I'd like you to take on a 6.5 inch (165 mm) drive wheel with its servo motor and position sensor built into the hub. It's for people who build warehouse vehicles and mobile robots and don't want to lose floor space to a motor beside each wheel. One wheel has to carry 200 kg and run at 200 rpm both ways. It should give 22 N m in bursts and 10 N m all day, in halls up to 40 °C, also when the vehicle only creeps. They want 14-bit position for docking. Floors get hosed, so IP65. The bearings should last 10,000 hours.

The wheel hangs from one side. The vehicle's clamp block is split, so it closes round the axle; it has a 20 mm bore that starts 53 mm from the middle of the wheel, and a pad that presses on a flat 27 mm long, 18 mm from the axle's far side. There's no room for a lead beside the block. Keep the whole thing under 150 mm along the axle and under 5 kg. Our customers' drives are 48 V, 500 W class, 8 A continuous and 17 A in bursts. They read three Hall signals, A and B pulses and a 10 k thermistor. They take a three-pole power plug and a twelve-pole signal plug, at least 350 mm from the end of the axle.

We expect 3,000 a year, sold through dealers, and a dealer has to be able to change the position sensor with hand tools. Works cost should stay under 150 euros. We're a small turning and winding shop: two people assemble at benches, and any tool we buy has to pay for itself within two years.

# The design

## What the wheel must carry and push

- 200 kg is 1,962 N at the tread. With the clamp 53 mm away, the axle bends under 1,962 × 0.053 = 104 N m.
- 22 N m at a radius of 82.5 mm pushes with 267 N, or 14% of the load. 10 N m gives 121 N, enough for rolling drag and a slight ramp.
- One of 16,384 counts is 1.3 arc minutes.

## Gears or no gears

| Layout | At the brief's limits | Verdict |
|---|---|---|
| Small motor, 10:1 planetary set | Motor needs only 2.2 N m, but some 10 arc minutes of play is 8 counts; adds gears and grease | Loses on docking and cost |
| Direct drive, rotor inside | Air gap about 75 mm across; torque goes with diameter squared, so the core must be twice as long, over 80 mm | Too long |
| Direct drive, rotor outside | 108 mm stator, 40 mm long | Chosen |

At 22 N m the chosen air gap carries 22 / (π × 0.108 × 0.04 × 0.054) = 30 kPa of shear, and 14 kPa at 10 N m. That is reasonable for a burst and for steady running without a fan.

## Magnets and turns that suit a 17 A drive

27 teeth face 30 magnets. 36 teeth would also work, but mean nine more coils to wind and 180 cogging steps a turn instead of 270. At 200 rpm the current alternates at 50 Hz, so ordinary 0.5 mm electrical sheet will do.

With about 0.30 mWb a pole, one turn of wire gives some 0.064 V at 200 rpm. 16 turns on each of nine teeth make 144 turns and 9.2 V a phase. Torque at 17 A is then 3 × 9.2 × 17 / 20.9 = 22.4 N m; 15 turns a tooth would give 21. But magnets at 89 °C lose some 8%: if 0.30 mWb is their cold flux, 17 A gives only 20.6 N m and 10 N m takes about 8.3 A, both misses. The warm flux must be worked out before release, and turns or core length added if it falls short. I estimate 16.5 V a phase with resistance and inductance, of the 19.6 V that 48 V can supply.

The magnets are a whole pole wide and lie edge to edge, so they set their own pitch without a jig. Behind them a steel ring 3.6 mm thick closes the flux. It is pressed into the aluminium rim with 0.09 mm of interference. 70 K of warming can take all of that, so a knurl keys it as well.

## An axle held at one end

Two bearings on the clamp side alone, 12 mm apart, would load one of them with 1,962 × 44 / 12 = 7,200 N. So I put one in each cover, 57 mm apart and either side of the load. The 6005 in the cap carries 1,962 × 32 / 57 = 1,100 N and the 6004 carries 860 N. With a catalogue rating of 11.2 kN the 6005 lasts (11.2 / 1.1)³ million turns, about 88,000 hours.

The load stands still on the inner rings and travels round the outer ones. The outer rings are therefore pressed in, and the inner rings slide on the shaft. The 6004 locates the wheel both ways; the 6005 floats against a wave washer.

The lead can only leave through the axle, so that is bored 9 mm for a 7 mm cable. The weakest section is at the clamp's edge, where the flat begins. 104 N m gives about 160 MPa there, in 42CrMo4 that yields above 650 MPa. The circlip groove behind the 6004 sees 120 MPa. Notches, shocks and fatigue aren't in these sums and must be worked out for both places. A cable gland sits inside the shaft's end and adds only 3 mm of length.

## Reading the angle on the axle

An optical disc needs clean air and close running. A magnet on the axle line needs neither, so one turns with the cap, 2.5 mm from a round board on the shaft's nose. A steel cup round both keeps the motor's stray field off the chip. Three Hall latches stand in slots 40° apart, which is 120 electrical degrees.

## Getting 50 W out

At 10 N m the copper loses 3 × 7.6² × 0.22 = 38 W cold, and about 50 W once it is hot. The back cover has 24 fins, which take its plate from about 80 to 185 cm². I estimate 117 °C in the winding and 89 °C at the rim when creeping in 40 °C air. Bare metal that hot burns at a touch, so the vehicle needs a vented guard over the wheel's open side, which hand tools can take off. It holds back some heat, so both temperatures must be measured with it on. It has to be fixed to the vehicle's frame, which we don't know, so its mounts and vents are still to be worked out.

The end insulators and the board spacer touch the winding. Phenolic laminate bears about 120 °C, only 3 K above my estimate, and if the drive holds 8 A the winding reaches at least 40 + 77 × (8 / 7.6)² = 125 °C. So these pieces are glass-epoxy laminate for 155 °C, which is dearer to cut.

## Pieces, and what 3,000 a year allows

| Piece | Material | Process | What it asks of the shape |
|---|---|---|---|
| Tread | Rubber: cast polyurethane, 90 Shore A | Moulded on the rim | Sloped sides, running face turned true |
| Rim | 6061-T6 | Turned from tube | Seats bored in one chucking |
| Flux ring | S235 | Turned from tube | Plain ring |
| Cap | 6061-T6 | Forged, turned | 5° draft |
| Back cover, stator carrier | A380 | Die-cast, turned | 2.5° draft |
| Shaft | 42CrMo4 | Turned, milled, ground | Steps fall from the collar both ways |
| Laminations, 80 | M400-50A | Stamped | One shape |
| End insulators, board spacer | Glass-epoxy laminate for 155 °C | Routed | Flat, inner corners of 0.5 mm radius |
| Windings, star link | Copper | Wound, bent | One length a phase |
| Wire liners | FKM | Sawn tube | Slanted ends |
| Shield cup; magnet bush | 11SMnPb30; 6061-T6 | Turned | Made from bar |
| Two boards | FR4 | Etched, reflowed | Fit inside the magnets or the 6005 |
| Label | PET | Die-cut film | Fits the flat of the cap |

The cost aim decides the back cover. Milling 24 fins from plate 3,000 times costs machine hours every year; a die costs once, and the carrier can be cast the same way.

Bearings, seal, O-rings, circlips, key, screws, magnets, gland and plugs are all bought.

## Wires inside

Phase wires leave the shaft by one lined side hole and Hall wires by another, opposite. Both holes lie at the sides, where the load doesn't stretch the shaft. The wires are tied to the carrier's web. Encoder wires run on to the nose, with slack behind the board. No wire crosses to the turning part. The plugs hang 437 mm from the shaft's end.

## Two people and strong magnets

The wound stator goes on the shaft first, then the lead. The rotor follows on a screw press. Its 6004 is fully on the stub about 9 mm before the magnets reach the core, so they can't snap across. The bearing's circlip and the lip seal come next, then the cap, and last the plugs and the label.

For service, with the wheel cool, off the floor and its guard removed, three M4 screws free the cap and three M5 jacking threads push it off. The encoder board then comes away with two screws and a plug, while the 6004 keeps the rotor in place.

## Check against the brief

| Target | Verdict |
|---|---|
| 165 mm; 150 mm long | Met: 165; 135 over label and gland |
| Under 5 kg | Estimated at 4.2 to 4.5; to be weighed |
| 200 kg | Shaft holds a steady load by calculation, fatigue and shocks still to be worked out; bearings as below; tread to be tested |
| 22 N m at 17 A, 200 rpm on 48 V | Calculated, alike both ways, if the warm magnets give 0.30 mWb; to be tested |
| 500 W class drives | Fits by calculation: 209 W at the shaft plus 50 W of heat all day, of 3 × 19.6 × 8 = 470 W; in bursts 22 × 20.9 = 460 W plus some 250 W, of 3 × 19.6 × 17 = 1,000 W |
| 10 N m all day at 40 °C on 8 A | 7.6 A only with that same warm flux; missed when creeping: rim 89 °C, tread good for 80; the drive must cut current by the thermistor until the tread is a polyurethane proved under 200 kg at the rim heat measured at 8 A behind the guard, which costs more |
| 14-bit position | Met in resolution: 16,384 counts; accuracy to be tested |
| IP65 | An O-ring at each cover, a lip seal on the shaft and the gland; to be tested. The plugs aren't sealed, so the vehicle must house them dry |
| Bearings 10,000 h | About 88,000 by calculation when running straight; side forces and the hot grease's life and thin film not counted, to be worked out and tested |
| Clamp, signals, plugs, 350 mm lead | Met: 19.98 stub, flat 27 long from 53 mm, 18 over it; all signals wired; 437 mm |
| Sensor change by hand | Met for the board, if the spare comes already set up: screws and a plug |
| 150 euros; tools paid back in two years; 3,000 a year by two people | Not costed or timed, which must be done before release; served by no gears, cast parts and standard bearings |

Weak spots, of which I accept only the last:

- Nothing holds the wheel without power. On a ramp the vehicle could roll into someone, so it needs a spring-applied brake, sized to stop and hold its full mass on its steepest ramp; that takes room outside the wheel.

- With the rim at 89 °C the loosest bearing seats rely on retaining compound, and the flux ring on its knurl. This stays open: either their hold at that heat is proved by calculation and test, or the fits must be tighter.
- A new lead means soldering inside the motor.

The model that follows doesn't have the brake, the guard or the new tread yet. Whoever builds the vehicle must fit the first two before anyone works near the wheel, and we need the tread before we can sell it for 10 N m all day, so all three hold up its release.

design.py (build123d, millimetres) builds the pieces and their assembly, and ends with product, the parts list, where each made piece names the folder of its shop programs. Its other words: bodies: what moves as one, the first standing still; joins: how the copies of a body hold; joints: a tree, each at 0 in the pose drawn; flexible: thin and springy; rolls: how it runs on the floor; order: each copy with the way it comes from, and how far; show: about six seconds of the product at work; stands: false if it is held, hung or bolted down; mounted: what a wall, door or bench holds; set: formed after fitting; along: threaded on before the wire is fixed; part_of: the larger machine; in_place: wound, tied or threaded where it sits; carries: the load of its use; yearly: how many are made in a year; spec: the ratings, loads, sizes and flows of such a product; drives: what moves each axis; harnesses: wires and cables with their ends, holds and runs, cut to length; tolerances: datums, sizes and fits that matter, by piece. Part 1 of 2:

FILE: design.py
"""Hub servo wheel, 6.5 inch: a gearless outer-rotor motor, 48 V, 200 rpm, 22 N m, with a 14-bit magnetic encoder.

Round pieces are drawn about the axle as z: 0 is the middle of the tread, the cap lies toward -z, the shaft leaves toward +z.
"""
import math

from build123d import *


LEAD = 0.5  # lead-in chamfer of seats and spigots
EDGE = 0.3  # lead-ins and corners of small features
SLIP = 0.04  # clearance of spigots and bonded seats
SLIDE = 0.02  # clearance of the bores that slide on the shaft's ground seats
PRESS = 0.05  # interference of the shield cup and the magnet bush
INNER_FIT = 0.01  # g6: both inner rings stand still under their load and slide on the shaft
OUTER_FIT = 0.05  # JS6 in the cap, H6 in the back cover: at 50 K warmer 0.02 of grip is left, and the loosest pair is still tight
GLUE = 0.05  # bond line
CAST_DRAFT, FORGE_DRAFT = 2.5, 5  # degrees

# Tread and rim
WHEEL_D, TREAD_W, RUNNING_W, TREAD_CORNER = 165, 60, 54, 3
RIM_D, RIM_W = 138, 56
RIM_Z = RIM_W / 2
BOND_GROOVES, BOND_W, BOND_DEPTH = (-12, 0, 12), 6, 1.5  # grooves that key the tread
CAP_SEAT_D, COVER_SEAT_D, SEAT_DEPTH = 111, 122, 6  # H7 bores for the spigots
MOUTH_L, MOUTH_W = 1, 0.5  # lead-in for the O-rings

# Magnetic circuit
SLOTS, POLES, PHASES = 27, 30, 3
SLOT_ANGLE = 360 / SLOTS
STATOR_D, STATOR_BORE, AIR_GAP = 108, 65, 0.5
SHEET, SHEETS, STACK_FOOT = 0.5, 80, -18.5  # the foot stays clear of the cap's screws
STACK_L = SHEET * SHEETS
STACK_MID, STACK_TOP = STACK_FOOT + STACK_L / 2, STACK_FOOT + STACK_L
TOOTH_W, TOOTH_ROOT, TOOTH_NECK, TOOTH_LIP = 5.2, 35.9, 51.8, 52.7
SLOT_MOUTH, SLOT_CORNER = 2.2, 0.5
TAB_W, TAB_H, TAB_PLAY = 5, 1.3, 0.1  # keys each lamination to the carrier
SEAMS, SEAM_GROOVE_D = 3, 2  # grooves in the bore for the welds of the stack
FLUX_D, FLUX_BORE, FLUX_PRESS = 121.4, 114.2, 0.09
FLUX_KNURL_L = 5  # a straight knurl at the trailing end keys the ring to the warm rim; drawn plain
INSULATOR_T, INSULATOR_BORE, INSULATOR_LAP = 1, 68.2, 0.15  # holds the wire off the teeth's edges
INSULATOR_ROOT = TOOTH_ROOT + 2 * INSULATOR_LAP
ROUTED_CORNER = 0.5  # left by a 1 mm cutter in the insulators and the board spacer
CORE_Z = STACK_L / 2 + INSULATOR_T

# Winding, drawn about the stack's middle: 16 turns a tooth and 144 a phase, 0.22 ohm, give 10 N m at 7.6 A and 22 N m at 17 A
COPPER_D, WIRE_D = 1.3, 1.31
WIRE_PITCH, WIRE_BEND = 1.33, 2.6
LAYER_TURNS, OUTER_TURN = (11, 5), 50.85
CLIMB = 0.35  # room for the turn that climbs to the second layer, and for that layer's end turns to cross the first's
LAYER_Y = [(TOOTH_W + WIRE_D) / 2 + INSULATOR_LAP + layer * WIRE_PITCH * math.sqrt(3) / 2 for layer in range(2)]  # nested in the slots
ENTRY_Z, JUMPER_Z, LINK_Z = CORE_Z + 2.6, CORE_Z + 6.4, CORE_Z + 7.7  # heights at which the wire passes from coil to coil
GROUP_COILS = 3  # neighbouring coils of one phase
GROUP_ANGLE = GROUP_COILS * SLOT_ANGLE
TAIL_ANGLE, LEAVE_ANGLE = 0.5 * SLOT_ANGLE, 1.5 * SLOT_ANGLE  # slots by which the wire enters and leaves a group
PHASE_ANGLES = [9 * SLOT_ANGLE + k * GROUP_ANGLE for k in range(PHASES)]  # first tooth of U, V and W
JUMPER_R, JUMPER_ARC, JUMPER_DROP = 33, 90, 3.3
STAR_R, STAR_D, STAR_ARC = 30, 1.5, 88  # the link of the star point
STAR_Z = JUMPER_Z + (WIRE_D + STAR_D) / 2
SPLICE_LAG, SPLICE_L, SPLICE_T = 9, 2.5, 0.35  # crimps that cut through the enamel, so many degrees before the slot
SPLICE_ANGLES = [angle - PHASES * GROUP_ANGLE + LEAVE_ANGLE - SPLICE_LAG for angle in PHASE_ANGLES]
TAIL_TIP, TAIL_KNEE = (23.5, -6.5, 11.5), (29.5, 0, 17.5)  # the start of a phase, where its lead is soldered

# Bearings and seals: bore, outside, width. The tightest seat closes a raceway by 0.02, which the C4 play allows
COVER_BEARING, COVER_BEARING_RING = (20, 42, 12), 27  # 6004: locates the wheel, each ring between a shoulder and a circlip
CAP_BEARING, CAP_BEARING_RING = (25, 47, 12), 32  # 6005: stays in the cap, passes over the encoder board and floats on the shaft
BALL_D, BALL_PLAY, RING_GAP = 6.35, 0.02, 0.25  # the balls are drawn as one hoop on the inner ring
CAP_BEARING_Z, COVER_BEARING_Z = -31, 26  # their faces toward the cap
CAP_BOSS_Z, COVER_SHOULDER_Z = CAP_BEARING_Z + CAP_BEARING[2], COVER_BEARING_Z + COVER_BEARING[2]
SEAL = (20, 35, 7)  # DIN 3760 AS: closed face and dust lip outside, grease between the lips
# The gap closes four lengths (shaft, rim, both covers), each held to +-0.05, and two bearing widths: it comes out at 1.3 to 1.95
WAVE_BORE, WAVE_D, WAVE_T, WAVE_GAP = 26, 31, 0.4, 1.5  # between the collar and the inner ring of the 6005
WAVE_PRELOAD = 0.3  # drawn so far into its seats; it is 2.5 high when free and presses with 57 N
CORD, CORD_GROOVE_W, CORD_GROOVE_DEPTH = 1.5, 2.1, 1.2  # O-rings, squeezed 20%
SPIGOT_Z, CORD_Z = 22, 24.7  # end of each spigot and middle of its groove

# Cap
CAP_D, DOME_H, DOME_CORNER_R, DOME_SHOULDER, DOME_FLANK = 137.8, 14, 51, 6, 100
DOME_Z = -TREAD_W / 2 - DOME_H
CAP_PCD, CAP_HOLES, CAP_HOLE_ANGLE, COUNTERBORE_D = 119, 6, 78, 7.5
CAP_SCREWS = CAP_HOLES // 2
JACK_ANGLE = CAP_HOLE_ANGLE + 360 / CAP_HOLES
JACK_D = 5  # M5 jacking threads in the three empty counterbores
CAP_FLOOR_Z, CAP_POCKET_D, CAP_BOSS_D, CAP_FILLET = -40, 104, 56, 4
COIL_ROOM_D, COIL_ROOM_Z = 106, -27  # bored, so that the spigot runs clear of the coil ends
CAP_RIBS, CAP_RIB_W, CAP_RIB_H, CAP_RIB_RADII = 6, 5, 7, (1.5, 2)
ENCODER_ROOM_D = 40
LABEL_D, LABEL_T = 94.5, 0.2

# Cover screws, ISO 4762 M4 x 10
SCREW_D, SCREW_L, SCREW_HOLE, SCREW_HEAD = 4, 10, 4.5, (7, 4)
FLANGE_T, THREAD_DEPTH, DRILL_DEPTH = 4, 7.1, 8.2
SCREW_Z = RIM_Z + FLANGE_T

# Back cover
COVER_PCD, COVER_SCREWS = 130, 6
COVER_JACKS, COVER_JACK_ANGLE = 2, CAP_HOLE_ANGLE + 180 / COVER_SCREWS  # M4 threads in which two screws push the rim off
COVER_FLOOR_Z, COVER_WALL, COVER_POCKET_D, COVER_FILLET = 36, 3, 114, 1.5  # smooth inside, where the wires lie
COVER_STEP_D, COVER_PLATE_D = 120.5, 117
COVER_BOSS_D, COVER_BOSS_Z, COVER_NOSE_D, COVER_NOSE_Z, COVER_HOLE_D = 51, 20, 41, 47.5, 31
FINS, FIN_W, FIN_H, FIN_RADII, FIN_FILLET = 24, 2.6, 8, (27.5, 56), 0.8  # stiffen the cover and shed the motor's heat
COVER_PLATE_Z, SEAL_Z = COVER_FLOOR_Z + COVER_WALL, COVER_NOSE_Z - SEAL[2]

# Shaft
STUB_D, STUB_Z, SHAFT_END = 19.98, 49, 88  # 20 h7 stub for the vehicle's clamp block
FLAT_Y, FLAT_ENDS = 8, (53, 80)  # the flat is closed at both ends, so the clamp's pad holds the axle endwise too
RAMP, TAPER_L = 30, 1.2  # degrees of the flat's ends and of the shaft's end tapers, which bearings and seal pass
COLLAR_D, HUB_BORE, HUB_Z = 31, 24, 10
NOSE_Z, SHOULDER_R = -32.4, 0.4  # the encoder board lies on the nose
RELIEF_W, RELIEF_DEPTH = 12, 0.5  # keeps the nose off the tracks on the board's back
SOCKET_ROOM_D, SOCKET_ROOM_L = 11.8, 28  # takes the board's socket and the slack of its wires
CABLE_BORE, DRILL_POINT = 9, 140
# The shaft's end is a cable gland: screwed home, a hollow screw squeezes a rubber ring between two washers, which grips the jacket with some 200 N
GLAND_THREAD, GLAND_PITCH, GLAND_THREAD_L, GLAND_TAP_L = 12, 1.5, 6, 8
GLAND_HEX, GLAND_SCREW_L, GLAND_BORE, GLAND_MOUTH_R = (15, 3), 9, 7.3, 3  # the flared mouth guards the lead's bend
GLAND_RING_L, GLAND_WASHER_T, GLAND_PLAY = 10, 1, 0.1
GLAND_SQUEEZE, GLAND_SWELL = 1.5, 0.7  # the ring is drawn at its free length, and with the swell that the jacket takes on its outside
GLAND_HOLE_D, GLAND_HOLE_L = GLAND_THREAD - GLAND_PITCH, GLAND_SCREW_L + GLAND_RING_L + 2 * GLAND_WASHER_T
GLAND_RING_Z = SHAFT_END - GLAND_HOLE_L + GLAND_WASHER_T
EXIT_D, EXIT_Z, EXIT_SLANT = 8, 23, 25  # side holes for the wires, from where they meet the axis
EXIT_ANGLES = (0, 180)  # one for the phases, one for the Hall wires; both lie where the load doesn't stretch the shaft
LINER_WALL, LINER_ENDS = 0.5, (4.3, 14)  # a tube that stands proud of a side hole's edges
KEY_W, KEY_L, KEY_DEPTH, HUB_KEY_DEPTH = 6, 18, 3.5, 2.8  # DIN 6885 A 6 x 6 x 18
COLLAR_Z = CAP_BOSS_Z + WAVE_GAP

# Circlips: groove, thickness, back, lug, eye. The bearing's two lie on the loaded flanks of their grooves; the hub's has its play behind it
HUB_CLIP = (22.9, 1.2, 3, 4.4, 2)  # DIN 471 24 x 1.2
BEARING_CLIP = (19, 1.2, 2.6, 4, 2)  # DIN 471 20 x 1.2, behind the inner ring of the 6004
COVER_CLIP = (44.5, 1.75, 4.1, 5.9, 2.5)  # DIN 472 42 x 1.75, before its outer ring
CLIP_PLAY = 0.1
CLIP_GROOVES = [(d, z, z + t + CLIP_PLAY) for (d, t, *_), z in ((BEARING_CLIP, COVER_SHOULDER_Z - CLIP_PLAY), (HUB_CLIP, HUB_Z))]
COVER_GROOVE = (COVER_CLIP[0], COVER_BEARING_Z - COVER_CLIP[1], COVER_BEARING_Z + CLIP_PLAY)

# Stator carrier
HUB_D, WEB_T, CARRIER_BORE, CARRIER_FILLET = 34, 4, 59, 1
CARRIER_FLANGE_D, CARRIER_FLANGE_T = 68, 5
CARRIER_TOP = 15.5  # ends inside the stack, which leaves the wires a way past the back cover's boss
WINDOWS, WINDOW_R, WINDOW_D = 9, 23, 7
TIE_ANGLE, TIE_HOLE_D, TIE_SPAN = 65, 3, 5.8  # two holes in each spoke for a cable tie

# Encoder
BOARD_T = 1.6
CUP_D, CUP_WALL, CUP_H, CUP_Z = 33, 1, 8.5, -41
CUP_KNURL_L = 2.5  # a straight knurl at the mouth keys the cup to the warm cap; drawn plain
BUSH_FLANGE_T, BUSH_BOSS_D, BUSH_H = 2.5, 9, 3.5
SENSE_MAGNET = (6, 2.5)
ENCODER_D = 23.5
BOARD_SCREW_D, BOARD_SCREW_L, BOARD_SCREW_HOLE = 2.5, 6, 2.7
BOARD_SCREW_R, BOARD_SCREW_ANGLES, BOARD_TAP_L, BOARD_DRILL_L = 8.5, (90, 270), 5.5, 7

# Hall board. Each sensor stands in the slot between two phase groups, so it switches where the voltage between those
# two phases passes zero, in both directions of travel: HALL_U with U-V, HALL_V with V-W, HALL_W with W-U
HALL_ANGLE = 23.5 * SLOT_ANGLE  # slot of the middle sensor
HALL_SPREAD = (-GROUP_ANGLE, 0, GROUP_ANGLE)  # 120 electrical degrees apart
HALL_BODY, HALL_R, HALL_PITCH = (1.5, 4.1, 3), 53.1, 1.27  # flat TO-92
SLOT_COAT = 0.13  # epoxy powder on the slots' walls
HALL_MOUTH, HALL_LIP = HALL_BODY[1] + 2 * (SLOT_COAT + GLUE), 52.25  # the tooth tips lie along the whole body
HALL_BOARD_RADII, HALL_BOARD_ARC = (39, 53), 94  # smaller than the stator, so the magnets pass over it
SPACER_RADII, SPACER_ARC, SPACER_T = (46.2, 52.4), 74, 3  # carries the board on the coil ends, clear of the wires between coils
NOTCH_W, NOTCH_R = 4.6, 49.7  # for the legs of the middle sensor and of the thermistor
COIL_TOP = STACK_MID + CORE_Z + CLIMB + LAYER_Y[1] + WIRE_D / 2
HALL_BOARD_Z = COIL_TOP + SPACER_T
LEG_D, LEG_HOLE, LEG_TOP = 0.45, 0.7, HALL_BOARD_Z + BOARD_T + 0.8
LEG_R, LEG_CRANK = 51, (6, 8.5)  # the legs are cranked inward between these heights above the sensor
NTC_D, NTC_R, NTC_Z = 2, 48, STACK_MID + CORE_Z + 3  # bead between two coil ends
TONGUE_ANGLE, TONGUE_W, TONGUE_R = -20, 15, 29  # reaches in over the jumpers and takes the wires from below
HALL_PAD_R, PAD_PITCH = 30.5, 1.5  # a row of plated holes

# Lead
PHASE_NETS = {"U": "yellow", "V": "green", "W": "blue"}
HALL_NETS = {"+5V": "red", "GND": "black", "HALL_U": "yellow", "HALL_V": "green", "HALL_W": "blue", "NTC_1": "white", "NTC_2": "grey"}
ENCODER_NETS = {"+5V": "pink", "GND": "brown", "ENC_A": "orange", "ENC_B": "violet"}
CABLE_D, JACKET_Z = 7, 44  # the jacket ends inside the shaft
POWER_PLUG, SIGNAL_PLUG = (22, 19, 8), (14, 18.9, 6.9)
LEAD_END = Location((53, 145, 0), (0, 0, -90))
LEAD_BEND, LEAD_BEND_R = (86, 39), 39
LEAD_LOOP, LEAD_LOOP_R = (95, 176), 42
PLUG_REACH, PLUG_SIDE = 45, 12

ON_BASE = (Align.CENTER, Align.CENTER, Align.MIN)
UP, FLIP = Vector(0, 0, 1), Rot(180, 0, 0)
AXLE = Pos(0, 0, WHEEL_D / 2) * Plane.YZ.location
EXITS = [Rot(0, 0, angle) * Location((0, 0, EXIT_Z), (0, 90 + EXIT_SLANT, 0)) for angle in EXIT_ANGLES]


def tan(degrees):
    return math.tan(math.radians(degrees))


def spun(angle, x, y=0, z=0):
    """The point (x, y, z) turned about the axle."""
    return Vector(x, y, z).rotate(Axis.Z, angle)


def half_section(*corners):
    """A sketch to revolve, through corners (diameter, z) or (diameter, z, fillet radius)."""
    with BuildSketch(Plane.XZ) as section:
        with BuildLine():
            Polyline([(d / 2, z) for d, z, *_ in corners], close=True)
        make_face()
        for d, z, *radius in corners:
            if radius:
                fillet(section.vertices().sort_by_distance((d / 2, z))[0], radius[0])
    return section.sketch


def band(bore, outside, z0, z1):
    """The half section of a plain ring."""
    return half_section((bore, z0), (outside, z0), (outside, z1), (bore, z1))


def circles(piece, *places):
    """The round edges of a piece at places (diameter, z)."""
    return [edge for edge in piece.edges().filter_by(GeomType.CIRCLE)
            if any(abs(2 * edge.radius - d) < 1e-3 and (edge.arc_center - Vector(0, 0, z)).length < 1e-3 for d, z in places)]


def cord_groove(seat_d, z):
    return band(seat_d - 2 * CORD_GROOVE_DEPTH, seat_d, z - CORD_GROOVE_W / 2, z + CORD_GROOVE_W / 2)


def bond_groove(z):
    return band(RIM_D - 2 * BOND_DEPTH, RIM_D, z - BOND_W / 2, z + BOND_W / 2)


def blend_ribs(pocket, crest_z, crest_radius, root_radius):
    """Rounds the crests of the ribs just cut from a hollow, then their roots."""
    flanks = pocket.edges().filter_by(GeomType.LINE).filter_by(Plane.XY)
    fillet(flanks.filter_by_position(Axis.Z, crest_z - 0.01, crest_z + 0.01), crest_radius)
    walls = pocket.faces().filter_by(GeomType.TORUS)
    fillet([edge for wall in walls for edge in wall.edges() if edge.geom_type != GeomType.CIRCLE], root_radius)


def make_tread():
    with BuildPart() as tread:
        revolve(half_section((RIM_D, -TREAD_W / 2), (WHEEL_D, -RUNNING_W / 2, TREAD_CORNER),
                             (WHEEL_D, RUNNING_W / 2, TREAD_CORNER), (RIM_D, TREAD_W / 2)), Axis.Z)
        for z in BOND_GROOVES:
            revolve(bond_groove(z), Axis.Z)
    return tread.part


def make_rim():
    step_z = RIM_Z - SEAT_DEPTH
    with BuildPart() as rim:
        revolve(half_section((CAP_SEAT_D + 2 * MOUTH_W, -RIM_Z), (RIM_D, -RIM_Z), (RIM_D, RIM_Z),
                             (COVER_SEAT_D + 2 * MOUTH_W, RIM_Z), (COVER_SEAT_D, RIM_Z - MOUTH_L), (COVER_SEAT_D, step_z),
                             (FLUX_D, step_z - MOUTH_L), (FLUX_D, STACK_FOOT), (CAP_SEAT_D, STACK_FOOT),
                             (CAP_SEAT_D, MOUTH_L - RIM_Z)), Axis.Z)
        for z in BOND_GROOVES:
            revolve(bond_groove(z), Axis.Z, mode=Mode.SUBTRACT)
        # Blind M4 threads in both faces
        for z, circle, count in ((-RIM_Z, CAP_PCD, CAP_SCREWS), (RIM_Z, COVER_PCD, COVER_SCREWS)):
            with Locations((0, 0, z)), PolarLocations(circle / 2, count, CAP_HOLE_ANGLE):
                Cylinder(SCREW_D / 2, 2 * DRILL_DEPTH, mode=Mode.SUBTRACT)
    return rim.part


def make_flux_ring():
    outside = FLUX_D + FLUX_PRESS
    with BuildPart() as ring:
        revolve(band(FLUX_BORE, outside, STACK_FOOT, STACK_TOP), Axis.Z)
        chamfer(ring.edges().filter_by(GeomType.CIRCLE), LEAD)
    return ring.part


def make_magnet():
    """A whole pole wide, less a bond line: each lies against the one before, and thirty close the ring like an arch"""
    with BuildPart() as magnet:
        with BuildSketch(Plane.XY.offset(STACK_FOOT)):
            Polygon((0, 0), spun(-180 / POLES, FLUX_D), spun(180 / POLES, FLUX_D), align=None)
            offset(amount=-GLUE / 2, kind=Kind.INTERSECTION)
            Circle(FLUX_BORE / 2 - GLUE, mode=Mode.INTERSECT)
            Circle(STATOR_D / 2 + AIR_GAP, mode=Mode.SUBTRACT)
        extrude(amount=STACK_L)
    return magnet.part


def cap_pocket():
    """The forged hollow round the cap's bearing boss, with its ribs"""
    slope, top = 2 * tan(FORGE_DRAFT), CAP_BOSS_Z + 2
    with BuildPart() as pocket:
        revolve(half_section((CAP_BOSS_D + slope * (CAP_BOSS_Z - top), top),
                             (CAP_BOSS_D + slope * (CAP_BOSS_Z - CAP_FLOOR_Z), CAP_FLOOR_Z, CAP_FILLET),
                             (CAP_POCKET_D + slope * (CAP_FLOOR_Z + SPIGOT_Z), CAP_FLOOR_Z, CAP_FILLET),
                             (CAP_POCKET_D + slope * (top + SPIGOT_Z), top)), Axis.Z)
        with BuildSketch(Plane.XY.offset(CAP_FLOOR_Z)):
            with PolarLocations((CAP_BOSS_D + CAP_POCKET_D) / 4, CAP_RIBS, CAP_HOLE_ANGLE):
                Rectangle((CAP_POCKET_D - CAP_BOSS_D) / 2 + 2, CAP_RIB_W)
        extrude(amount=CAP_RIB_H, taper=FORGE_DRAFT, mode=Mode.SUBTRACT)
        blend_ribs(pocket, CAP_FLOOR_Z + CAP_RIB_H, *CAP_RIB_RADII)
    return pocket.part


def dome_section():
    """Flat centre, round shoulder and hollow flank, down to the edge that sinks into the tread."""
    corner, edge = (DOME_CORNER_R, DOME_Z), (CAP_D / 2, -TREAD_W / 2)
    with BuildSketch(Plane.XZ) as section:
        with BuildLine():
            Polyline(edge, (CAP_D / 2, -RIM_Z), (0, -RIM_Z), (0, DOME_Z), corner)
            RadiusArc(corner, edge, DOME_FLANK)
        make_face()
        fillet(section.vertices().sort_by_distance(corner)[0], DOME_SHOULDER)
    return section.sketch


def make_cap():
    spigot, seat, seat_z = CAP_SEAT_D - SLIP, CAP_BEARING[1] - OUTER_FIT, CAP_BEARING_Z
    pocket = cap_pocket()
    with BuildPart() as cap:
        revolve(dome_section(), Axis.Z)
        revolve(band(0, spigot, -RIM_Z, -SPIGOT_Z), Axis.Z)
        revolve(band(0, STATOR_BORE, -SPIGOT_Z, CAP_BOSS_Z), Axis.Z)
        add(pocket, mode=Mode.SUBTRACT)
        revolve(band(STATOR_BORE, COIL_ROOM_D, COIL_ROOM_Z, CAP_BOSS_Z), Axis.Z, mode=Mode.SUBTRACT)
        # Seat of the 6005, room for its inner ring and seat of the shield cup
        revolve(half_section((0, CUP_Z), (CUP_D, CUP_Z), (CUP_D, CUP_Z + CUP_H), (ENCODER_ROOM_D, CUP_Z + CUP_H),
                             (ENCODER_ROOM_D, seat_z), (seat, seat_z), (seat, CAP_BOSS_Z), (0, CAP_BOSS_Z)),
                Axis.Z, mode=Mode.SUBTRACT)
        chamfer(circles(cap, (spigot, -SPIGOT_Z), (seat, CAP_BOSS_Z), (CUP_D, CUP_Z + CUP_H)), LEAD)
        revolve(cord_groove(CAP_SEAT_D, -CORD_Z), Axis.Z, mode=Mode.SUBTRACT)
        # Every second counterbore takes a screw
        for angle, hole in ((CAP_HOLE_ANGLE, SCREW_HOLE), (JACK_ANGLE, JACK_D)):
            with PolarLocations(CAP_PCD / 2, CAP_SCREWS, angle), Locations((0, 0, DOME_Z)):
                Cylinder(COUNTERBORE_D / 2, -SCREW_Z - DOME_Z, align=ON_BASE, mode=Mode.SUBTRACT)
                Cylinder(hole / 2, -RIM_Z - DOME_Z, align=ON_BASE, mode=Mode.SUBTRACT)
    return cap.part


def make_label():
    with BuildPart() as label:
        Cylinder(LABEL_D / 2, LABEL_T, align=ON_BASE)
    return label.part


def cover_pocket():
    """The cast hollow round the back cover's bearing boss"""
    slope, mouth, depth = 2 * tan(CAST_DRAFT), COVER_BOSS_Z - 1, COVER_FLOOR_Z - COVER_BOSS_Z
    with BuildPart() as pocket:
        revolve(half_section((COVER_BOSS_D - slope, mouth), (COVER_POCKET_D + slope, mouth),
                             (COVER_POCKET_D - slope * depth, COVER_FLOOR_Z, COVER_FILLET),
                             (COVER_BOSS_D + slope * depth, COVER_FLOOR_Z, COVER_FILLET)), Axis.Z)
    return pocket.part


def cover_back():
    """Corners of the back cover's cast outside, from the screw flange in to the seal's boss"""
    return [(COVER_STEP_D, SCREW_Z, 1), (COVER_PLATE_D, COVER_PLATE_Z, COVER_FILLET), (COVER_BOSS_D, COVER_PLATE_Z, COVER_FILLET),
            (COVER_NOSE_D + 1, SEAL_Z + 2, COVER_FILLET), (COVER_NOSE_D, COVER_NOSE_Z, COVER_FILLET)]


def finned(section):
    """The back cover's body, with radial fins on its plate"""
    inner, outer = FIN_RADII
    with BuildPart() as body:
        revolve(section, Axis.Z)
        with BuildSketch(Plane.XY.offset(COVER_PLATE_Z)), PolarLocations((inner + outer) / 2, FINS, CAP_HOLE_ANGLE):
            SlotOverall(outer - inner, FIN_W)
        extrude(amount=FIN_H, taper=1.5 * CAST_DRAFT)
        plate = body.faces().filter_by(Plane.XY).filter_by_position(Axis.Z, COVER_PLATE_Z - 0.01, COVER_PLATE_Z + 0.01)[0]
        fillet([edge for root in plate.inner_wires() for edge in root.edges() if not edge.is_closed], FIN_FILLET)
    return body.part


def make_back_cover():
    spigot, seat = COVER_SEAT_D - SLIP, COVER_BEARING[1] - OUTER_FIT
    pocket = cover_pocket()
    body = finned(half_section((seat, COVER_BOSS_Z), (STATOR_BORE, COVER_BOSS_Z), (STATOR_BORE, SPIGOT_Z), (spigot, SPIGOT_Z), (spigot, RIM_Z),
                               (CAP_D, RIM_Z), (CAP_D, SCREW_Z), *cover_back(), (SEAL[1], COVER_NOSE_Z), (SEAL[1], SEAL_Z),
                               (COVER_HOLE_D, SEAL_Z), (COVER_HOLE_D, COVER_SHOULDER_Z), (seat, COVER_SHOULDER_Z)))
    with BuildPart() as cover:
        add(body)
        add(pocket, mode=Mode.SUBTRACT)
        chamfer(circles(cover, (spigot, SPIGOT_Z), (seat, COVER_BOSS_Z), (SEAL[1], COVER_NOSE_Z)), LEAD)
        chamfer(circles(cover, (CAP_D, SCREW_Z)), EDGE)
        revolve(cord_groove(COVER_SEAT_D, CORD_Z), Axis.Z, mode=Mode.SUBTRACT)
        revolve(band(COVER_HOLE_D, *COVER_GROOVE), Axis.Z, mode=Mode.SUBTRACT)
        with PolarLocations(COVER_PCD / 2, COVER_SCREWS, CAP_HOLE_ANGLE):
            Hole(SCREW_HOLE / 2)
        with PolarLocations(COVER_PCD / 2, COVER_JACKS, COVER_JACK_ANGLE):
            Hole(SCREW_D / 2)
    return cover.part


def shaft_steps():
    """Diameter and ends of each step: 6005 seat, collar, stator seat, 6004 and seal seat, stub"""
    diameters = [CAP_BEARING[0] - INNER_FIT, COLLAR_D, HUB_BORE - SLIDE, COVER_BEARING[0] - INNER_FIT, STUB_D]
    ends = [NOSE_Z, COLLAR_Z, -HUB_Z, COVER_BEARING_Z, STUB_Z, SHAFT_END]
    return list(zip(diameters, ends, ends[1:]))


def make_shaft():
    steps = shaft_steps()
    cap_seat, _, hub_seat, cover_seat, _ = steps
    outside = [(d, z) for d, *ends in steps for z in ends]
    taper, point = 2 * TAPER_L * tan(RAMP), 0.5 / tan(DRILL_POINT / 2)
    room_z, gland_z = NOSE_Z + SOCKET_ROOM_L, SHAFT_END - GLAND_HOLE_L
    with BuildPart() as shaft:
        revolve(half_section((CABLE_BORE, room_z + point * (SOCKET_ROOM_D - CABLE_BORE)), (SOCKET_ROOM_D, room_z), (SOCKET_ROOM_D, NOSE_Z),
                             (cap_seat[0] - taper, NOSE_Z), (cap_seat[0], NOSE_Z + TAPER_L), *outside[1:-1],
                             (STUB_D, SHAFT_END - TAPER_L), (STUB_D - taper, SHAFT_END), (GLAND_THREAD, SHAFT_END),
                             (GLAND_THREAD, SHAFT_END - GLAND_TAP_L), (GLAND_HOLE_D, SHAFT_END - GLAND_TAP_L), (GLAND_HOLE_D, gland_z),
                             (CABLE_BORE, gland_z)), Axis.Z)
        chamfer(circles(shaft, (hub_seat[0], COVER_BEARING_Z)), EDGE)
        fillet(circles(shaft, (cap_seat[0], COLLAR_Z), hub_seat[:2], cover_seat[:2]), SHOULDER_R)
        for d, *ends in CLIP_GROOVES:
            revolve(band(d, COLLAR_D, *ends), Axis.Z, mode=Mode.SUBTRACT)
        with BuildSketch(Plane.ZY), Locations((sum(FLAT_ENDS) / 2, FLAT_Y)):
            rise = STUB_D / 2 + LEAD - FLAT_Y
            Trapezoid(FLAT_ENDS[1] - FLAT_ENDS[0] + 2 * rise / tan(RAMP), rise, 180 - RAMP, align=(Align.CENTER, Align.MIN))
        extrude(amount=STUB_D, both=True, mode=Mode.SUBTRACT)
        with BuildSketch(Plane.ZX.offset(HUB_BORE / 2 - KEY_DEPTH)):
            SlotOverall(KEY_L, KEY_W)
        extrude(amount=KEY_W, mode=Mode.SUBTRACT)
        with Locations(*EXITS):
            Cylinder(EXIT_D / 2, STUB_D, align=ON_BASE, mode=Mode.SUBTRACT)
        # The nose carries the encoder board on two pads with M2.5 threads
        with Locations((0, 0, NOSE_Z)):
            Box(COLLAR_D, RELIEF_W, RELIEF_DEPTH, align=ON_BASE, mode=Mode.SUBTRACT)
            with PolarLocations(BOARD_SCREW_R, 2, BOARD_SCREW_ANGLES[0]):
                Cylinder(BOARD_SCREW_D / 2, BOARD_DRILL_L, align=ON_BASE, mode=Mode.SUBTRACT)
    return shaft.part


def make_wire_liner():
    with BuildPart() as liner:
        revolve(band(EXIT_D - 2 * LINER_WALL, EXIT_D, 0, COLLAR_D), Axis.Z)
        for z, keep in zip(LINER_ENDS, (Keep.TOP, Keep.BOTTOM)):
            split(bisect_by=Plane(Location((0, 0, z), (0, -EXIT_SLANT, 0))), keep=keep)
    return liner.part


def carrier_hollows():
    """What the die forms in the carrier: a drafted hollow each side of the web, the windows and the tie's holes"""
    slope, web = 2 * tan(CAST_DRAFT), WEB_T / 2
    end = CARRIER_FLANGE_T + 1 - STACK_FOOT
    with BuildPart() as hollows:
        for side in (1, -1):
            revolve(half_section((HUB_D + slope * (HUB_Z - end), side * end),
                                 (HUB_D + slope * (HUB_Z - web), side * web, CARRIER_FILLET),
                                 (CARRIER_BORE + slope * (web + STACK_FOOT), side * web, CARRIER_FILLET),
                                 (CARRIER_BORE + slope * (end + STACK_FOOT), side * end)), Axis.Z)
        with PolarLocations(WINDOW_R, WINDOWS, TIE_ANGLE + 180 / WINDOWS):
            Cone(WINDOW_D / 2, WINDOW_D / 2 + slope * web, WEB_T)
        with PolarLocations(WINDOW_R, WINDOWS, TIE_ANGLE), GridLocations(TIE_SPAN, 0, 2, 1):
            Cone(TIE_HOLE_D / 2, TIE_HOLE_D / 2 + slope * web, WEB_T)
    return hollows.part


def make_stator_carrier():
    seat, foot = STATOR_BORE - SLIP, STACK_FOOT - CARRIER_FLANGE_T
    hollows = carrier_hollows()
    with BuildPart() as carrier:
        revolve(half_section((HUB_BORE, -HUB_Z), (2 * WINDOW_R, -HUB_Z), (2 * WINDOW_R, foot), (CARRIER_FLANGE_D, foot),
                             (CARRIER_FLANGE_D, STACK_FOOT), (seat, STACK_FOOT), (seat, CARRIER_TOP), (2 * WINDOW_R, CARRIER_TOP),
                             (2 * WINDOW_R, HUB_Z), (HUB_BORE, HUB_Z)), Axis.Z)
        add(hollows, mode=Mode.SUBTRACT)
        chamfer(circles(carrier, (seat, CARRIER_TOP), (HUB_BORE, -HUB_Z)), LEAD)
        # Keyway in the hub and slot for the laminations' tabs
        with BuildSketch():
            Rectangle(KEY_W, HUB_BORE / 2 + HUB_KEY_DEPTH, align=(Align.CENTER, Align.MIN))
            with Locations((0, STATOR_BORE / 2 - TAB_H - 2 * TAB_PLAY)):
                Rectangle(TAB_W + TAB_PLAY, TAB_W, align=(Align.CENTER, Align.MIN))
        extrude(amount=STACK_L, both=True, mode=Mode.SUBTRACT)
    return carrier.part


def slot_corners(k):
    """Corners (x, y, radius) of the slot after tooth k; three mouths are widened for the Hall sensors"""
    angle = (k + 0.5) * SLOT_ANGLE
    for_sensor = any(math.isclose(angle, HALL_ANGLE + spread) for spread in HALL_SPREAD)
    mouth, lip = (HALL_MOUTH, HALL_LIP) if for_sensor else (SLOT_MOUTH, TOOTH_LIP)
    flank = [(spun(-SLOT_ANGLE / 2, x, TOOTH_W / 2), SLOT_CORNER) for x in (TOOTH_ROOT, TOOTH_NECK)]
    flank += [(Vector(x, -mouth / 2), 0) for x in (lip, STATOR_D / 2 + SHEET)]
    both = flank + [(Vector(p.X, -p.Y), radius) for p, radius in reversed(flank)]
    return [(*tuple(spun(angle, p.X, p.Y))[:2], radius) for p, radius in both]


def make_lamination():
    slots = [slot_corners(k) for k in range(SLOTS)]
    with BuildPart() as lamination:
        with BuildSketch() as blank:
            Circle(STATOR_D / 2)
            for slot in slots:
                Polygon([corner[:2] for corner in slot], align=None, mode=Mode.SUBTRACT)
            fillet([v for v in blank.vertices() if math.hypot(v.X, v.Y) < HALL_LIP], SLOT_CORNER)
            Circle(STATOR_BORE / 2, mode=Mode.SUBTRACT)
            with PolarLocations(STATOR_BORE / 2, SEAMS):
                Circle(SEAM_GROOVE_D / 2, mode=Mode.SUBTRACT)
            with Locations((0, STATOR_BORE / 2)):
                RectangleRounded(TAB_W, 2 * TAB_H, EDGE)
        extrude(amount=SHEET)
    return lamination.part


def make_end_insulator():
    with BuildPart() as insulator:
        with BuildSketch() as outline:
            Circle(INSULATOR_ROOT)
            with PolarLocations(TOOTH_NECK, SLOTS):
                Rectangle(TOOTH_NECK - TOOTH_ROOT, TOOTH_W + 2 * INSULATOR_LAP, align=(Align.MAX, Align.CENTER))
            fillet([v for v in outline.vertices() if math.hypot(v.X, v.Y) < TOOTH_NECK], ROUTED_CORNER)
            Circle(INSULATOR_BORE / 2, mode=Mode.SUBTRACT)
        extrude(amount=INSULATOR_T)
    return insulator.part


def coil_legs(angle, hand):
    """Where the wire leaves the slots beside one tooth: outward in the first layer, back in the second"""
    legs = []
    for layer, turns in enumerate(LAYER_TURNS):
        along = [OUTER_TURN + CLIMB, *[OUTER_TURN - k * WIRE_PITCH / 2 for k in range(1, 2 * turns)]]
        legs += [(x, LAYER_Y[layer], CORE_Z + layer * CLIMB) for x in (along if layer else reversed(along))]
    return [spun(angle, x, hand * (-1) ** k * y, z) for k, (x, y, z) in enumerate(legs)]


def at_height(leg, z):
    return Vector(leg.X, leg.Y, z)


def end_turns(legs):
    """The half circles that join a coil's legs, each as (start, heading, end)."""
    ways = [-(-1) ** k for k in range(len(legs))]
    return [(at_height(a, way * a.Z), UP * way, at_height(b, way * a.Z)) for a, b, way in zip(legs, legs[1:], ways)]


def corner_bends(*corners):
    """The bends of a wire that is led along corners, each as (start, heading, end)."""
    bends = []
    for before, corner, after in zip(corners, corners[1:], corners[2:]):
        come, go = (corner - before).normalized(), (after - corner).normalized()
        setback = WIRE_BEND * tan(come.get_angle(go) / 2)
        bends.append((corner - come * setback, come, corner + go * setback))
    return bends


def winding_path():
    """Start, bends and end of one phase, from its lead to the star point: three groups of three coils, each middle coil reversed"""
    start, tail = spun(TAIL_ANGLE, *TAIL_TIP), spun(TAIL_ANGLE, *TAIL_KNEE)
    route = [start, tail, at_height(tail, ENTRY_Z)]
    bends = []
    for group in range(0, 360, 360 * PHASES * GROUP_COILS // SLOTS):
        first, middle, last = [coil_legs(group + k * SLOT_ANGLE, (-1) ** k) for k in range(GROUP_COILS)]
        for legs, leave_z in ((first + middle, LINK_Z), (last, JUMPER_Z)):
            bends += corner_bends(*route, at_height(legs[0], route[-1].Z), at_height(legs[0], 0)) + end_turns(legs)
            route = [at_height(legs[-1], z) for z in (0, leave_z)]
        # The jumper to the next group sinks as it goes round, under those of the other two phases
        route += [spun(group + LEAVE_ANGLE + share * JUMPER_ARC, JUMPER_R, 0, JUMPER_Z - share * JUMPER_DROP)
                  for share in (0, 0.25, 0.5, 0.75, 1)]
    knee, end = [spun(group + LEAVE_ANGLE - SPLICE_LAG, STAR_R, y, JUMPER_Z) for y in (STAR_R * tan(SPLICE_LAG), -SPLICE_L)]
    return start, bends + corner_bends(*route[:2], knee, end), end


def make_phase_winding():
    start, bends, end = winding_path()
    edges, reached = [], start
    for first, heading, last in bends:
        edges += [Edge.make_line(reached, first), Edge.make_tangent_arc(first, heading, last)]
        reached = last
    with BuildPart() as winding:
        with BuildSketch(Plane(start, z_dir=bends[0][1])):
            Circle(WIRE_D / 2)
        sweep(path=Wire([*edges, Edge.make_line(reached, end)]), clean=False)
    return winding.part


def make_star_link():
    with BuildPart() as link:
        with BuildSketch(Plane.XZ), Locations((STAR_R, 0)):
            Circle(STAR_D / 2)
        revolve(axis=Axis.Z, revolution_arc=STAR_ARC)
    return link.part


def make_crimp_splice():
    with BuildPart() as splice:
        with BuildSketch(Plane.XZ):
            with Locations((0, STAR_D / 2)):
                SlotOverall(WIRE_D + STAR_D + 2 * SPLICE_T, STAR_D + 2 * SPLICE_T, rotation=90)
            Circle(WIRE_D / 2, mode=Mode.SUBTRACT)
            with Locations((0, STAR_Z - JUMPER_Z)):
                Circle(STAR_D / 2, mode=Mode.SUBTRACT)
            Rectangle(WIRE_D / 2, WIRE_D, align=(Align.CENTER, Align.MIN), mode=Mode.SUBTRACT)
        extrude(amount=SPLICE_L / 2, both=True)
    return splice.part


def hall_holes():
    """Plated holes for the legs of the three sensors and of the thermistor, and for the wires with their drain wire"""
    sensors = [spun(spread, LEG_R, k * HALL_PITCH) for spread in HALL_SPREAD for k in (-1, 0, 1)]
    wires = [spun(TONGUE_ANGLE, HALL_PAD_R, (k - len(HALL_NETS) / 2) * PAD_PITCH) for k in range(len(HALL_NETS) + 1)]
    return [*sensors, *wires, *[spun(SLOT_ANGLE, NTC_R + k * HALL_PITCH / 2) for k in (-1, 1)]]


def sector(inner, outer, arc):
    with BuildSketch() as sketch:
        Circle(outer)
        Circle(inner, mode=Mode.SUBTRACT)
        Polygon((0, 0), spun(-arc / 2, 2 * outer), spun(arc / 2, 2 * outer), align=None, mode=Mode.INTERSECT)
    return sketch.sketch


def make_board_spacer():
    with BuildPart() as spacer:
        with BuildSketch() as outline:
            add(sector(*SPACER_RADII, SPACER_ARC))
            for angle, side in ((0, Align.MIN), (SLOT_ANGLE, Align.MAX)):
                with PolarLocations(NOTCH_R, 1, angle):
                    Rectangle(NOTCH_W, NOTCH_W, align=(side, Align.CENTER), mode=Mode.SUBTRACT)
            fillet([v for v in outline.vertices() if abs(math.hypot(v.X, v.Y) - NOTCH_R) < 1], ROUTED_CORNER)
        extrude(amount=SPACER_T)
    return spacer.part


def make_hall_board():
    with BuildPart() as board:
        with BuildSketch() as outline:
            add(sector(*HALL_BOARD_RADII, HALL_BOARD_ARC))
            with PolarLocations(TONGUE_R, 1, TONGUE_ANGLE):
                Rectangle(HALL_BOARD_RADII[0] + 1 - TONGUE_R, TONGUE_W, align=(Align.MIN, Align.CENTER))
            fillet(outline.vertices(), 1)
        extrude(amount=BOARD_T)
        with Locations(*hall_holes()):
            Hole(LEG_HOLE / 2)
    return board.part


def make_hall_sensor():
    crank = LEG_R - HALL_R
    with BuildPart() as sensor:
        Box(*HALL_BODY, align=(Align.CENTER, Align.CENTER, Align.MAX))
        for y in (-HALL_PITCH, 0, HALL_PITCH):
            with BuildLine() as leg:
                FilletPolyline((0, y, 0), (0, y, LEG_CRANK[0]), (crank, y, LEG_CRANK[1]), (crank, y, LEG_TOP - STACK_TOP), radius=1)
            with BuildSketch(), Locations((0, y)):
                Circle(LEG_D / 2)
            sweep(path=leg.line)
    return sensor.part


def make_thermistor():
    with BuildPart() as thermistor:
        Sphere(NTC_D / 2, rotation=(0, 0, 90))
        with GridLocations(HALL_PITCH, 0, 2, 1):
            Cylinder(LEG_D / 2, LEG_TOP - NTC_Z, align=ON_BASE)
    return thermistor.part


def make_encoder_board():
    with BuildPart() as board:
        Cylinder(ENCODER_D / 2, BOARD_T, align=ON_BASE)
        with PolarLocations(BOARD_SCREW_R, 2, BOARD_SCREW_ANGLES[0]):
            Hole(BOARD_SCREW_HOLE / 2)
    return board.part


def make_shield_cup():
    outside, bore = CUP_D + PRESS, CUP_D - 2 * CUP_WALL
    with BuildPart() as cup:
        revolve(half_section((0, 0), (outside, 0), (outside, CUP_H), (bore, CUP_H), (bore, CUP_WALL), (0, CUP_WALL)), Axis.Z)
        chamfer(circles(cup, (outside, 0)), LEAD)
        chamfer(circles(cup, (bore, CUP_H)), EDGE)
    return cup.part


def make_magnet_bush():
    outside, pocket = CUP_D - 2 * CUP_WALL + PRESS, SENSE_MAGNET[0] + 2 * GLUE
    with BuildPart() as bush:
        Cylinder(outside / 2, BUSH_FLANGE_T, align=ON_BASE)
        Cylinder(BUSH_BOSS_D / 2, BUSH_H, align=ON_BASE)
        with Locations((0, 0, BUSH_H)):
            Hole(pocket / 2, SENSE_MAGNET[1])
        chamfer(circles(bush, (outside, 0)), LEAD)
    return bush.part


def make_encoder_magnet():
    with BuildPart() as magnet:
        Cylinder(SENSE_MAGNET[0] / 2, SENSE_MAGNET[1], align=ON_BASE)
        chamfer(magnet.edges().filter_by(GeomType.CIRCLE), 0.2)
    return magnet.part


def make_inner_ring(bore, outside, width, land):
    with BuildPart() as ring:
        revolve(band(bore, land, 0, width), Axis.Z)
        chamfer(circles(ring, (bore, 0), (bore, width)), LEAD)
        with Locations((0, 0, width / 2)):
            Torus((bore + outside) / 4, BALL_D / 2)
    return ring.part


def make_outer_ring(bore, outside, width, land):
    with BuildPart() as ring:
        revolve(band(land + 2 * RING_GAP, outside, 0, width), Axis.Z)
        chamfer(circles(ring, (outside, 0), (outside, width)), LEAD)
        with Locations((0, 0, width / 2)):
            Torus((bore + outside) / 4, BALL_D / 2 + BALL_PLAY, mode=Mode.SUBTRACT)
    return ring.part


def make_wave_washer():
    swing = (WAVE_GAP + WAVE_PRELOAD - WAVE_T) / 2
    rims = [Edge.make_spline([spun(a, d / 2, 0, swing * math.cos(math.radians(3 * a)) - WAVE_T / 2) for a in range(0, 360, 15)], periodic=True)
            for d in (WAVE_BORE, WAVE_D)]
    with BuildPart() as washer:
        add(Solid.extrude(Face.make_surface_from_curves(*rims), (0, 0, WAVE_T)))
    return washer.part


def make_o_ring(seat_d):
    with BuildPart() as ring:
        Torus((seat_d - CORD_GROOVE_DEPTH) / 2, CORD / 2)
    return ring.part


def make_shaft_seal():
    bore, outside, width = SEAL
    lip, skin = bore - 0.4, outside + 0.2
    with BuildPart() as seal:
        revolve(half_section((lip, width), (lip, width - 0.5), (bore + 2, width - 1.5), (lip, 2.1), (lip, 1.5), (bore + 1, 1), (bore + 4, 1),
                             (bore + 4, width - 1.5), (outside - 3, width - 1.5), (outside - 3, 0), (skin, 0), (skin, width)), Axis.Z)
        chamfer(circles(seal, (skin, 0)), LEAD)
    return seal.part


def make_gland_screw():
    across, head_h = GLAND_HEX
    with BuildPart() as screw:
        with BuildSketch():
            RegularPolygon(across / 2, 6, major_radius=False)
        extrude(amount=head_h)
        revolve(band(0, GLAND_THREAD, -GLAND_THREAD_L, 0), Axis.Z)
        revolve(band(0, GLAND_HOLE_D - LEAD, -GLAND_SCREW_L, 0), Axis.Z)
        Hole(GLAND_BORE / 2)
        fillet(circles(screw, (GLAND_BORE, head_h)), GLAND_MOUTH_R)
    return screw.part


def make_gland_ring():
    with BuildPart() as ring:
        revolve(band(CABLE_D, GLAND_HOLE_D + GLAND_SWELL, -GLAND_SQUEEZE / 2, GLAND_RING_L + GLAND_SQUEEZE / 2), Axis.Z)
    return ring.part


def make_gland_washer():
    with BuildPart() as washer:
        revolve(band(GLAND_BORE, GLAND_HOLE_D - GLAND_PLAY, 0, GLAND_WASHER_T), Axis.Z)
    return washer.part


def make_key():
    with BuildPart() as key:
        with BuildSketch(Plane.ZX):
            SlotOverall(KEY_L, KEY_W)
        extrude(amount=KEY_W)
    return key.part


def make_circlip(groove_d, thickness, back, lug_d, eye_d):
    outside, offset, gap = groove_d + 2 * back, 0.6, 2
    lugs = [(side * (gap + lug_d) / 2, -(groove_d + lug_d) / 2) for side in (1, -1)]
    with BuildPart() as clip:
        with BuildSketch():
            with Locations((0, offset)):
                Circle(outside / 2 - offset)
            with Locations(*lugs):
                Circle(lug_d / 2)
                Circle(eye_d / 2, mode=Mode.SUBTRACT)
            Circle(groove_d / 2, mode=Mode.SUBTRACT)
            Rectangle(gap + EDGE, outside, align=(Align.CENTER, Align.MAX), mode=Mode.SUBTRACT)
        extrude(amount=thickness)
    return clip.part


def make_bore_circlip(groove_d, thickness, back, lug_d, eye_d):
    offset, gap = 0.9, 9
    lugs = [spun(side * math.degrees(math.asin((gap + lug_d) / (groove_d - lug_d))), 0, EDGE - (groove_d - lug_d) / 2) for side in (1, -1)]
    with BuildPart() as clip:
        with BuildSketch():
            Circle(groove_d / 2)
            with Locations((0, -offset)):
                Circle(groove_d / 2 - back + offset, mode=Mode.SUBTRACT)
            with Locations(*lugs):
                Circle(lug_d / 2)
                Circle(eye_d / 2, mode=Mode.SUBTRACT)
            Rectangle(gap + EDGE, groove_d, align=(Align.CENTER, Align.MAX), mode=Mode.SUBTRACT)
        extrude(amount=thickness)
    return clip.part


def make_cover_screw():
    head_d, head_h = SCREW_HEAD
    with BuildPart() as screw:
        revolve(half_section((0, -SCREW_L), (SCREW_D, -SCREW_L), (SCREW_D, 0), (head_d, 0), (head_d, head_h, 0.4), (0, head_h)), Axis.Z)
        chamfer(circles(screw, (SCREW_D, -SCREW_L)), LEAD)
        with BuildSketch(Plane.XY.offset(head_h)):
            RegularPolygon(1.5, 6, major_radius=False)
        extrude(amount=-2.2, mode=Mode.SUBTRACT)
    return screw.part


def make_board_screw():
    head_d, head_h = 5, 2.1
    with BuildPart() as screw:
        revolve(half_section((0, -BOARD_SCREW_L), (BOARD_SCREW_D, -BOARD_SCREW_L), (BOARD_SCREW_D, 0), (head_d, 0),
                             (head_d, head_h, 1.1), (0, head_h)), Axis.Z)
        with BuildSketch(Plane.XY.offset(head_h)):
            Rectangle(2.6, 0.6)
            Rectangle(0.6, 2.6)
        extrude(amount=-1.2, mode=Mode.SUBTRACT)
    return screw.part

def make_power_plug():
    length, width, height = POWER_PLUG
    with BuildPart() as plug:
        Box(length, width, height, align=(Align.MIN, Align.CENTER, Align.MIN))
        # Two bevelled corners key it
        chamfer(plug.edges().filter_by(Axis.X).group_by(Axis.Z)[-1], 2)
        with BuildSketch(Plane.YZ.offset(length)), Locations((0, height / 2)), GridLocations(5.6, 0, PHASES, 1):
            Circle(1.75)
        extrude(amount=-8, mode=Mode.SUBTRACT)
    return plug.part


def make_signal_plug():
    length, width, height = SIGNAL_PLUG
    with BuildPart() as plug:
        Box(length, width, height, align=(Align.MIN, Align.CENTER, Align.MIN))
        with Locations((length / 2, 0, height)):
            Box(10, 3.4, 2.4, align=ON_BASE)
        with BuildSketch(Plane.YZ.offset(length)), Locations((0, height / 2)), GridLocations(3, 3, 6, 2):
            Rectangle(1.6, 1.6)
        extrude(amount=-6, mode=Mode.SUBTRACT)
    return plug.part


def on_axle(z=0, angle=0, r=0):
    """A place on the wheel: along the axle, round it and out from it."""
    return AXLE * Rot(0, 0, angle) * Pos(r, 0, z)


if __name__ == "__main__":
    magnet, lamination, insulator, winding = make_magnet(), make_lamination(), make_end_insulator(), make_phase_winding()
    splice, hall_sensor, cover_screw, board_screw = make_crimp_splice(), make_hall_sensor(), make_cover_screw(), make_board_screw()
    liner, gland_washer = make_wire_liner(), make_gland_washer()
    assembly = Compound(children=[
        on_axle() * make_shaft(),  # Shaft-1
        on_axle() * Pos(0, HUB_BORE / 2 - KEY_DEPTH) * make_key(),  # Key-1
        on_axle() * make_stator_carrier(),  # Stator carrier-1
        on_axle(HUB_Z) * make_circlip(*HUB_CLIP),  # Hub circlip-1
        on_axle(COVER_SHOULDER_Z) * make_circlip(*BEARING_CLIP),  # Bearing circlip-1
        *[on_axle() * place * liner for place in EXITS],  # Wire liner
        *[on_axle(STACK_FOOT + k * SHEET) * lamination for k in range(SHEETS)],  # Lamination
        *[on_axle(z) * insulator for z in (STACK_FOOT - INSULATOR_T, STACK_TOP)],  # End insulator
        *[on_axle(STACK_MID, angle) * winding for angle in PHASE_ANGLES],  # Phase winding
        on_axle(STACK_MID + STAR_Z, SPLICE_ANGLES[1] - STAR_ARC / 2) * make_star_link(),  # Star link-1
        *[on_axle(STACK_MID + JUMPER_Z, angle, STAR_R) * splice for angle in SPLICE_ANGLES],  # Crimp splice
        *[on_axle(STACK_TOP, HALL_ANGLE + spread, HALL_R) * hall_sensor for spread in HALL_SPREAD],  # Hall sensor
        on_axle(NTC_Z, HALL_ANGLE + SLOT_ANGLE, NTC_R) * make_thermistor(),  # Thermistor-1
        on_axle(COIL_TOP, HALL_ANGLE) * make_board_spacer(),  # Board spacer-1
        on_axle(HALL_BOARD_Z, HALL_ANGLE) * make_hall_board(),  # Hall board-1
        on_axle(NOSE_Z) * FLIP * make_encoder_board(),  # Encoder board-1
        *[on_axle(NOSE_Z - BOARD_T, angle, BOARD_SCREW_R) * FLIP * board_screw for angle in BOARD_SCREW_ANGLES],  # Board screw
        *[on_axle(GLAND_RING_Z + z) * gland_washer for z in (-GLAND_WASHER_T, GLAND_RING_L)],  # Gland washer
        on_axle(GLAND_RING_Z) * make_gland_ring(),  # Gland ring-1
        on_axle(SHAFT_END) * make_gland_screw(),  # Gland screw-1
        on_axle(CAP_BEARING_Z) * make_inner_ring(*CAP_BEARING, CAP_BEARING_RING),  # Cap bearing inner-1
        on_axle(CAP_BEARING_Z) * make_outer_ring(*CAP_BEARING, CAP_BEARING_RING),  # Cap bearing outer-1
        on_axle(COVER_BEARING_Z) * make_inner_ring(*COVER_BEARING, COVER_BEARING_RING),  # Cover bearing inner-1
        on_axle(COVER_BEARING_Z) * make_outer_ring(*COVER_BEARING, COVER_BEARING_RING),  # Cover bearing outer-1
        on_axle() * make_rim(),  # Rim-1
        on_axle() * make_tread(),  # Tread-1
        on_axle() * make_flux_ring(),  # Flux ring-1
        *[on_axle(0, k * 360 / POLES) * magnet for k in range(0, POLES, 2)],  # North magnet
        *[on_axle(0, k * 360 / POLES) * magnet for k in range(1, POLES, 2)],  # South magnet
        on_axle() * make_back_cover(),  # Back cover-1
        on_axle(COVER_GROOVE[1]) * make_bore_circlip(*COVER_CLIP),  # Cover circlip-1
        on_axle(SEAL_Z) * make_shaft_seal(),  # Shaft seal-1
        on_axle(CORD_Z) * make_o_ring(COVER_SEAT_D),  # Cover O-ring-1
        on_axle() * make_cap(),  # Cap-1
        on_axle(-CORD_Z) * make_o_ring(CAP_SEAT_D),  # Cap O-ring-1
        on_axle(COLLAR_Z - WAVE_GAP / 2) * make_wave_washer(),  # Wave washer-1
        on_axle(CUP_Z) * make_shield_cup(),  # Shield cup-1
        on_axle(CUP_Z + CUP_WALL) * make_magnet_bush(),  # Magnet bush-1
        on_axle(CUP_Z + CUP_WALL + BUSH_H - SENSE_MAGNET[1]) * make_encoder_magnet(),  # Encoder magnet-1
        on_axle(DOME_Z - LABEL_T) * make_label(),  # Label-1
        *[on_axle(SCREW_Z, CAP_HOLE_ANGLE + k * 360 / COVER_SCREWS, COVER_PCD / 2) * cover_screw for k in range(COVER_SCREWS)],  # Cover screw
        *[on_axle(-SCREW_Z, CAP_HOLE_ANGLE + k * 360 / CAP_SCREWS, CAP_PCD / 2) * FLIP * cover_screw for k in range(CAP_SCREWS)],  # Cover screw
        LEAD_END * Pos(PLUG_REACH, -PLUG_SIDE) * make_power_plug(),  # Power plug-1
        LEAD_END * Pos(PLUG_REACH, PLUG_SIDE) * make_signal_plug(),  # Signal plug-1
    ])


def copies(name, last, first=1):
    return [f"{name}-{k}" for k in range(first, last + 1)]


def put(names, side, travel=60):
    """A step along the axle, from the shaft's side (1) or the cap's (-1)."""
    return {"put": names if isinstance(names, list) else [names], "from": [side, 0, 0], "travel": travel}


def inside(angle, r, z):
    """A point in the motor, in the product's frame."""
    return on_axle(z, angle, r).position


def heading(angle, r=0, round_=0, z=0):
    """A direction in the motor, in the product's frame."""
    return (AXLE * Pos(spun(angle, r, round_, z))).position - AXLE.position


def held_to(fit, d, z):
    """The band of a round seat on its piece's drawing."""
    return {"features": [{"at": [d / 2, 0, z], "size": fit}]}


def phase_end(k):
    tip, knee = [heading(PHASE_ANGLES[k] + TAIL_ANGLE, *place) for place in (TAIL_TIP, TAIL_KNEE)]
    return {"on": f"Phase winding-{k + 1}", "by": "solder", "at": on_axle(STACK_MID).position + tip, "out": (tip - knee).normalized()}


def plug_end(name, kind, side, height):
    return {"on": name, "drawn": name, "by": kind, "fitted_in_place": True, "out": -LEAD_END.x_axis.direction, "row": LEAD_END.y_axis.direction,
            "at": (LEAD_END * Pos(PLUG_REACH, side * PLUG_SIDE, height / 2)).position}


def lead_way():
    """Points along the lead's bend and loop, sinking from the shaft to the floor."""
    bend = [Vector(LEAD_BEND) + spun(angle, 0, -LEAD_BEND_R, WHEEL_D / 2 - (angle / 22) ** 2) for angle in range(10, 81, 10)]
    loop = [Vector(LEAD_LOOP) + spun(-angle, -LEAD_LOOP_R, 0, CABLE_D / 2 + (angle / 40) ** 2) for angle in range(180, -1, -15)]
    return bend + loop


def sleeved(*via):
    return {"via": via, "cover": "white sleeve"}


def spoke_tie(spoke, bundle_d):
    angle = TIE_ANGLE + spoke * 360 / WINDOWS
    return {"tie": "Stator carrier-1", "at": inside(angle, WINDOW_R, (WEB_T + bundle_d) / 2), "along": heading(angle, round_=1)}


LAMINATIONS, WINDINGS, SENSORS = copies("Lamination", SHEETS), copies("Phase winding", PHASES), copies("Hall sensor", PHASES)
MAGNETS = [name for pair in zip(copies("North magnet", POLES // 2), copies("South magnet", POLES // 2)) for name in pair]
SPLICES, SCREWS, LINERS = copies("Crimp splice", PHASES), copies("Cover screw", COVER_SCREWS + CAP_SCREWS), copies("Wire liner", len(EXITS))
BOARD_NETS = {"hall": HALL_NETS, "encoder": ENCODER_NETS}
SIGNALS = [(net, colour, f"{board}.{pad}") for board, nets in BOARD_NETS.items() for pad, (net, colour) in enumerate(nets.items(), 1)]
SCREEN_PIN = len(SIGNALS) + 1
RATED_AMPS, SIGNAL_AMPS = 8, 0.03
RISE_ANGLE = HALL_ANGLE + TONGUE_ANGLE

# Rails, all from the vehicle's servo drive, which also has the fuse and the stop circuit and does the braking:
#   48 V three-phase, 8 A without end and 17 A for a short time: power plug, three cores of 1.5 mm2, windings, star link
#   5 V, 25 mA: signal plug 1 and 2 to the Hall board; Hall U, V, W return on 3 to 5 and the thermistor on 6 and 7
#   5 V, 20 mA: signal plug 8 and 9 to the encoder board; A and B return on 10 and 11
#   Screen: signal plug 12. It lies round the signal cores alone, between them and the phases, and goes on as foil with a drain wire
#   under the sleeves of both signal branches; a screw of the encoder board bonds it to the shaft
LEAD_HARNESS = {
    "name": "Motor lead",
    "after": "Gland screw-1",  # the screw is still slack while pull wires draw each of the three branches through its own opening
    "ends": {
        **{net: phase_end(k) for k, net in enumerate(PHASE_NETS)},
        "hall": {"board": "Hall board-1", "ref": "J1", "out": [-1, 0, 0]},
        "encoder": {"board": "Encoder board-1", "ref": "J1", "out": [1, 0, 0], "fitted_in_place": True},  # its housing is wider than the gland
        "inner strip": {"by": "strip", "at": inside(0, 0, JACKET_Z), "along": [1, 0, 0]},
        "outer strip": {"by": "strip", "at": LEAD_END.position + UP * CABLE_D / 2, "along": LEAD_END.x_axis.direction},
        "power": plug_end("Power plug-1", "MR60 3", -1, POWER_PLUG[2]),
        "signal": plug_end("Signal plug-1", "Micro-Fit 2x6", 1, SIGNAL_PLUG[2]),
    },
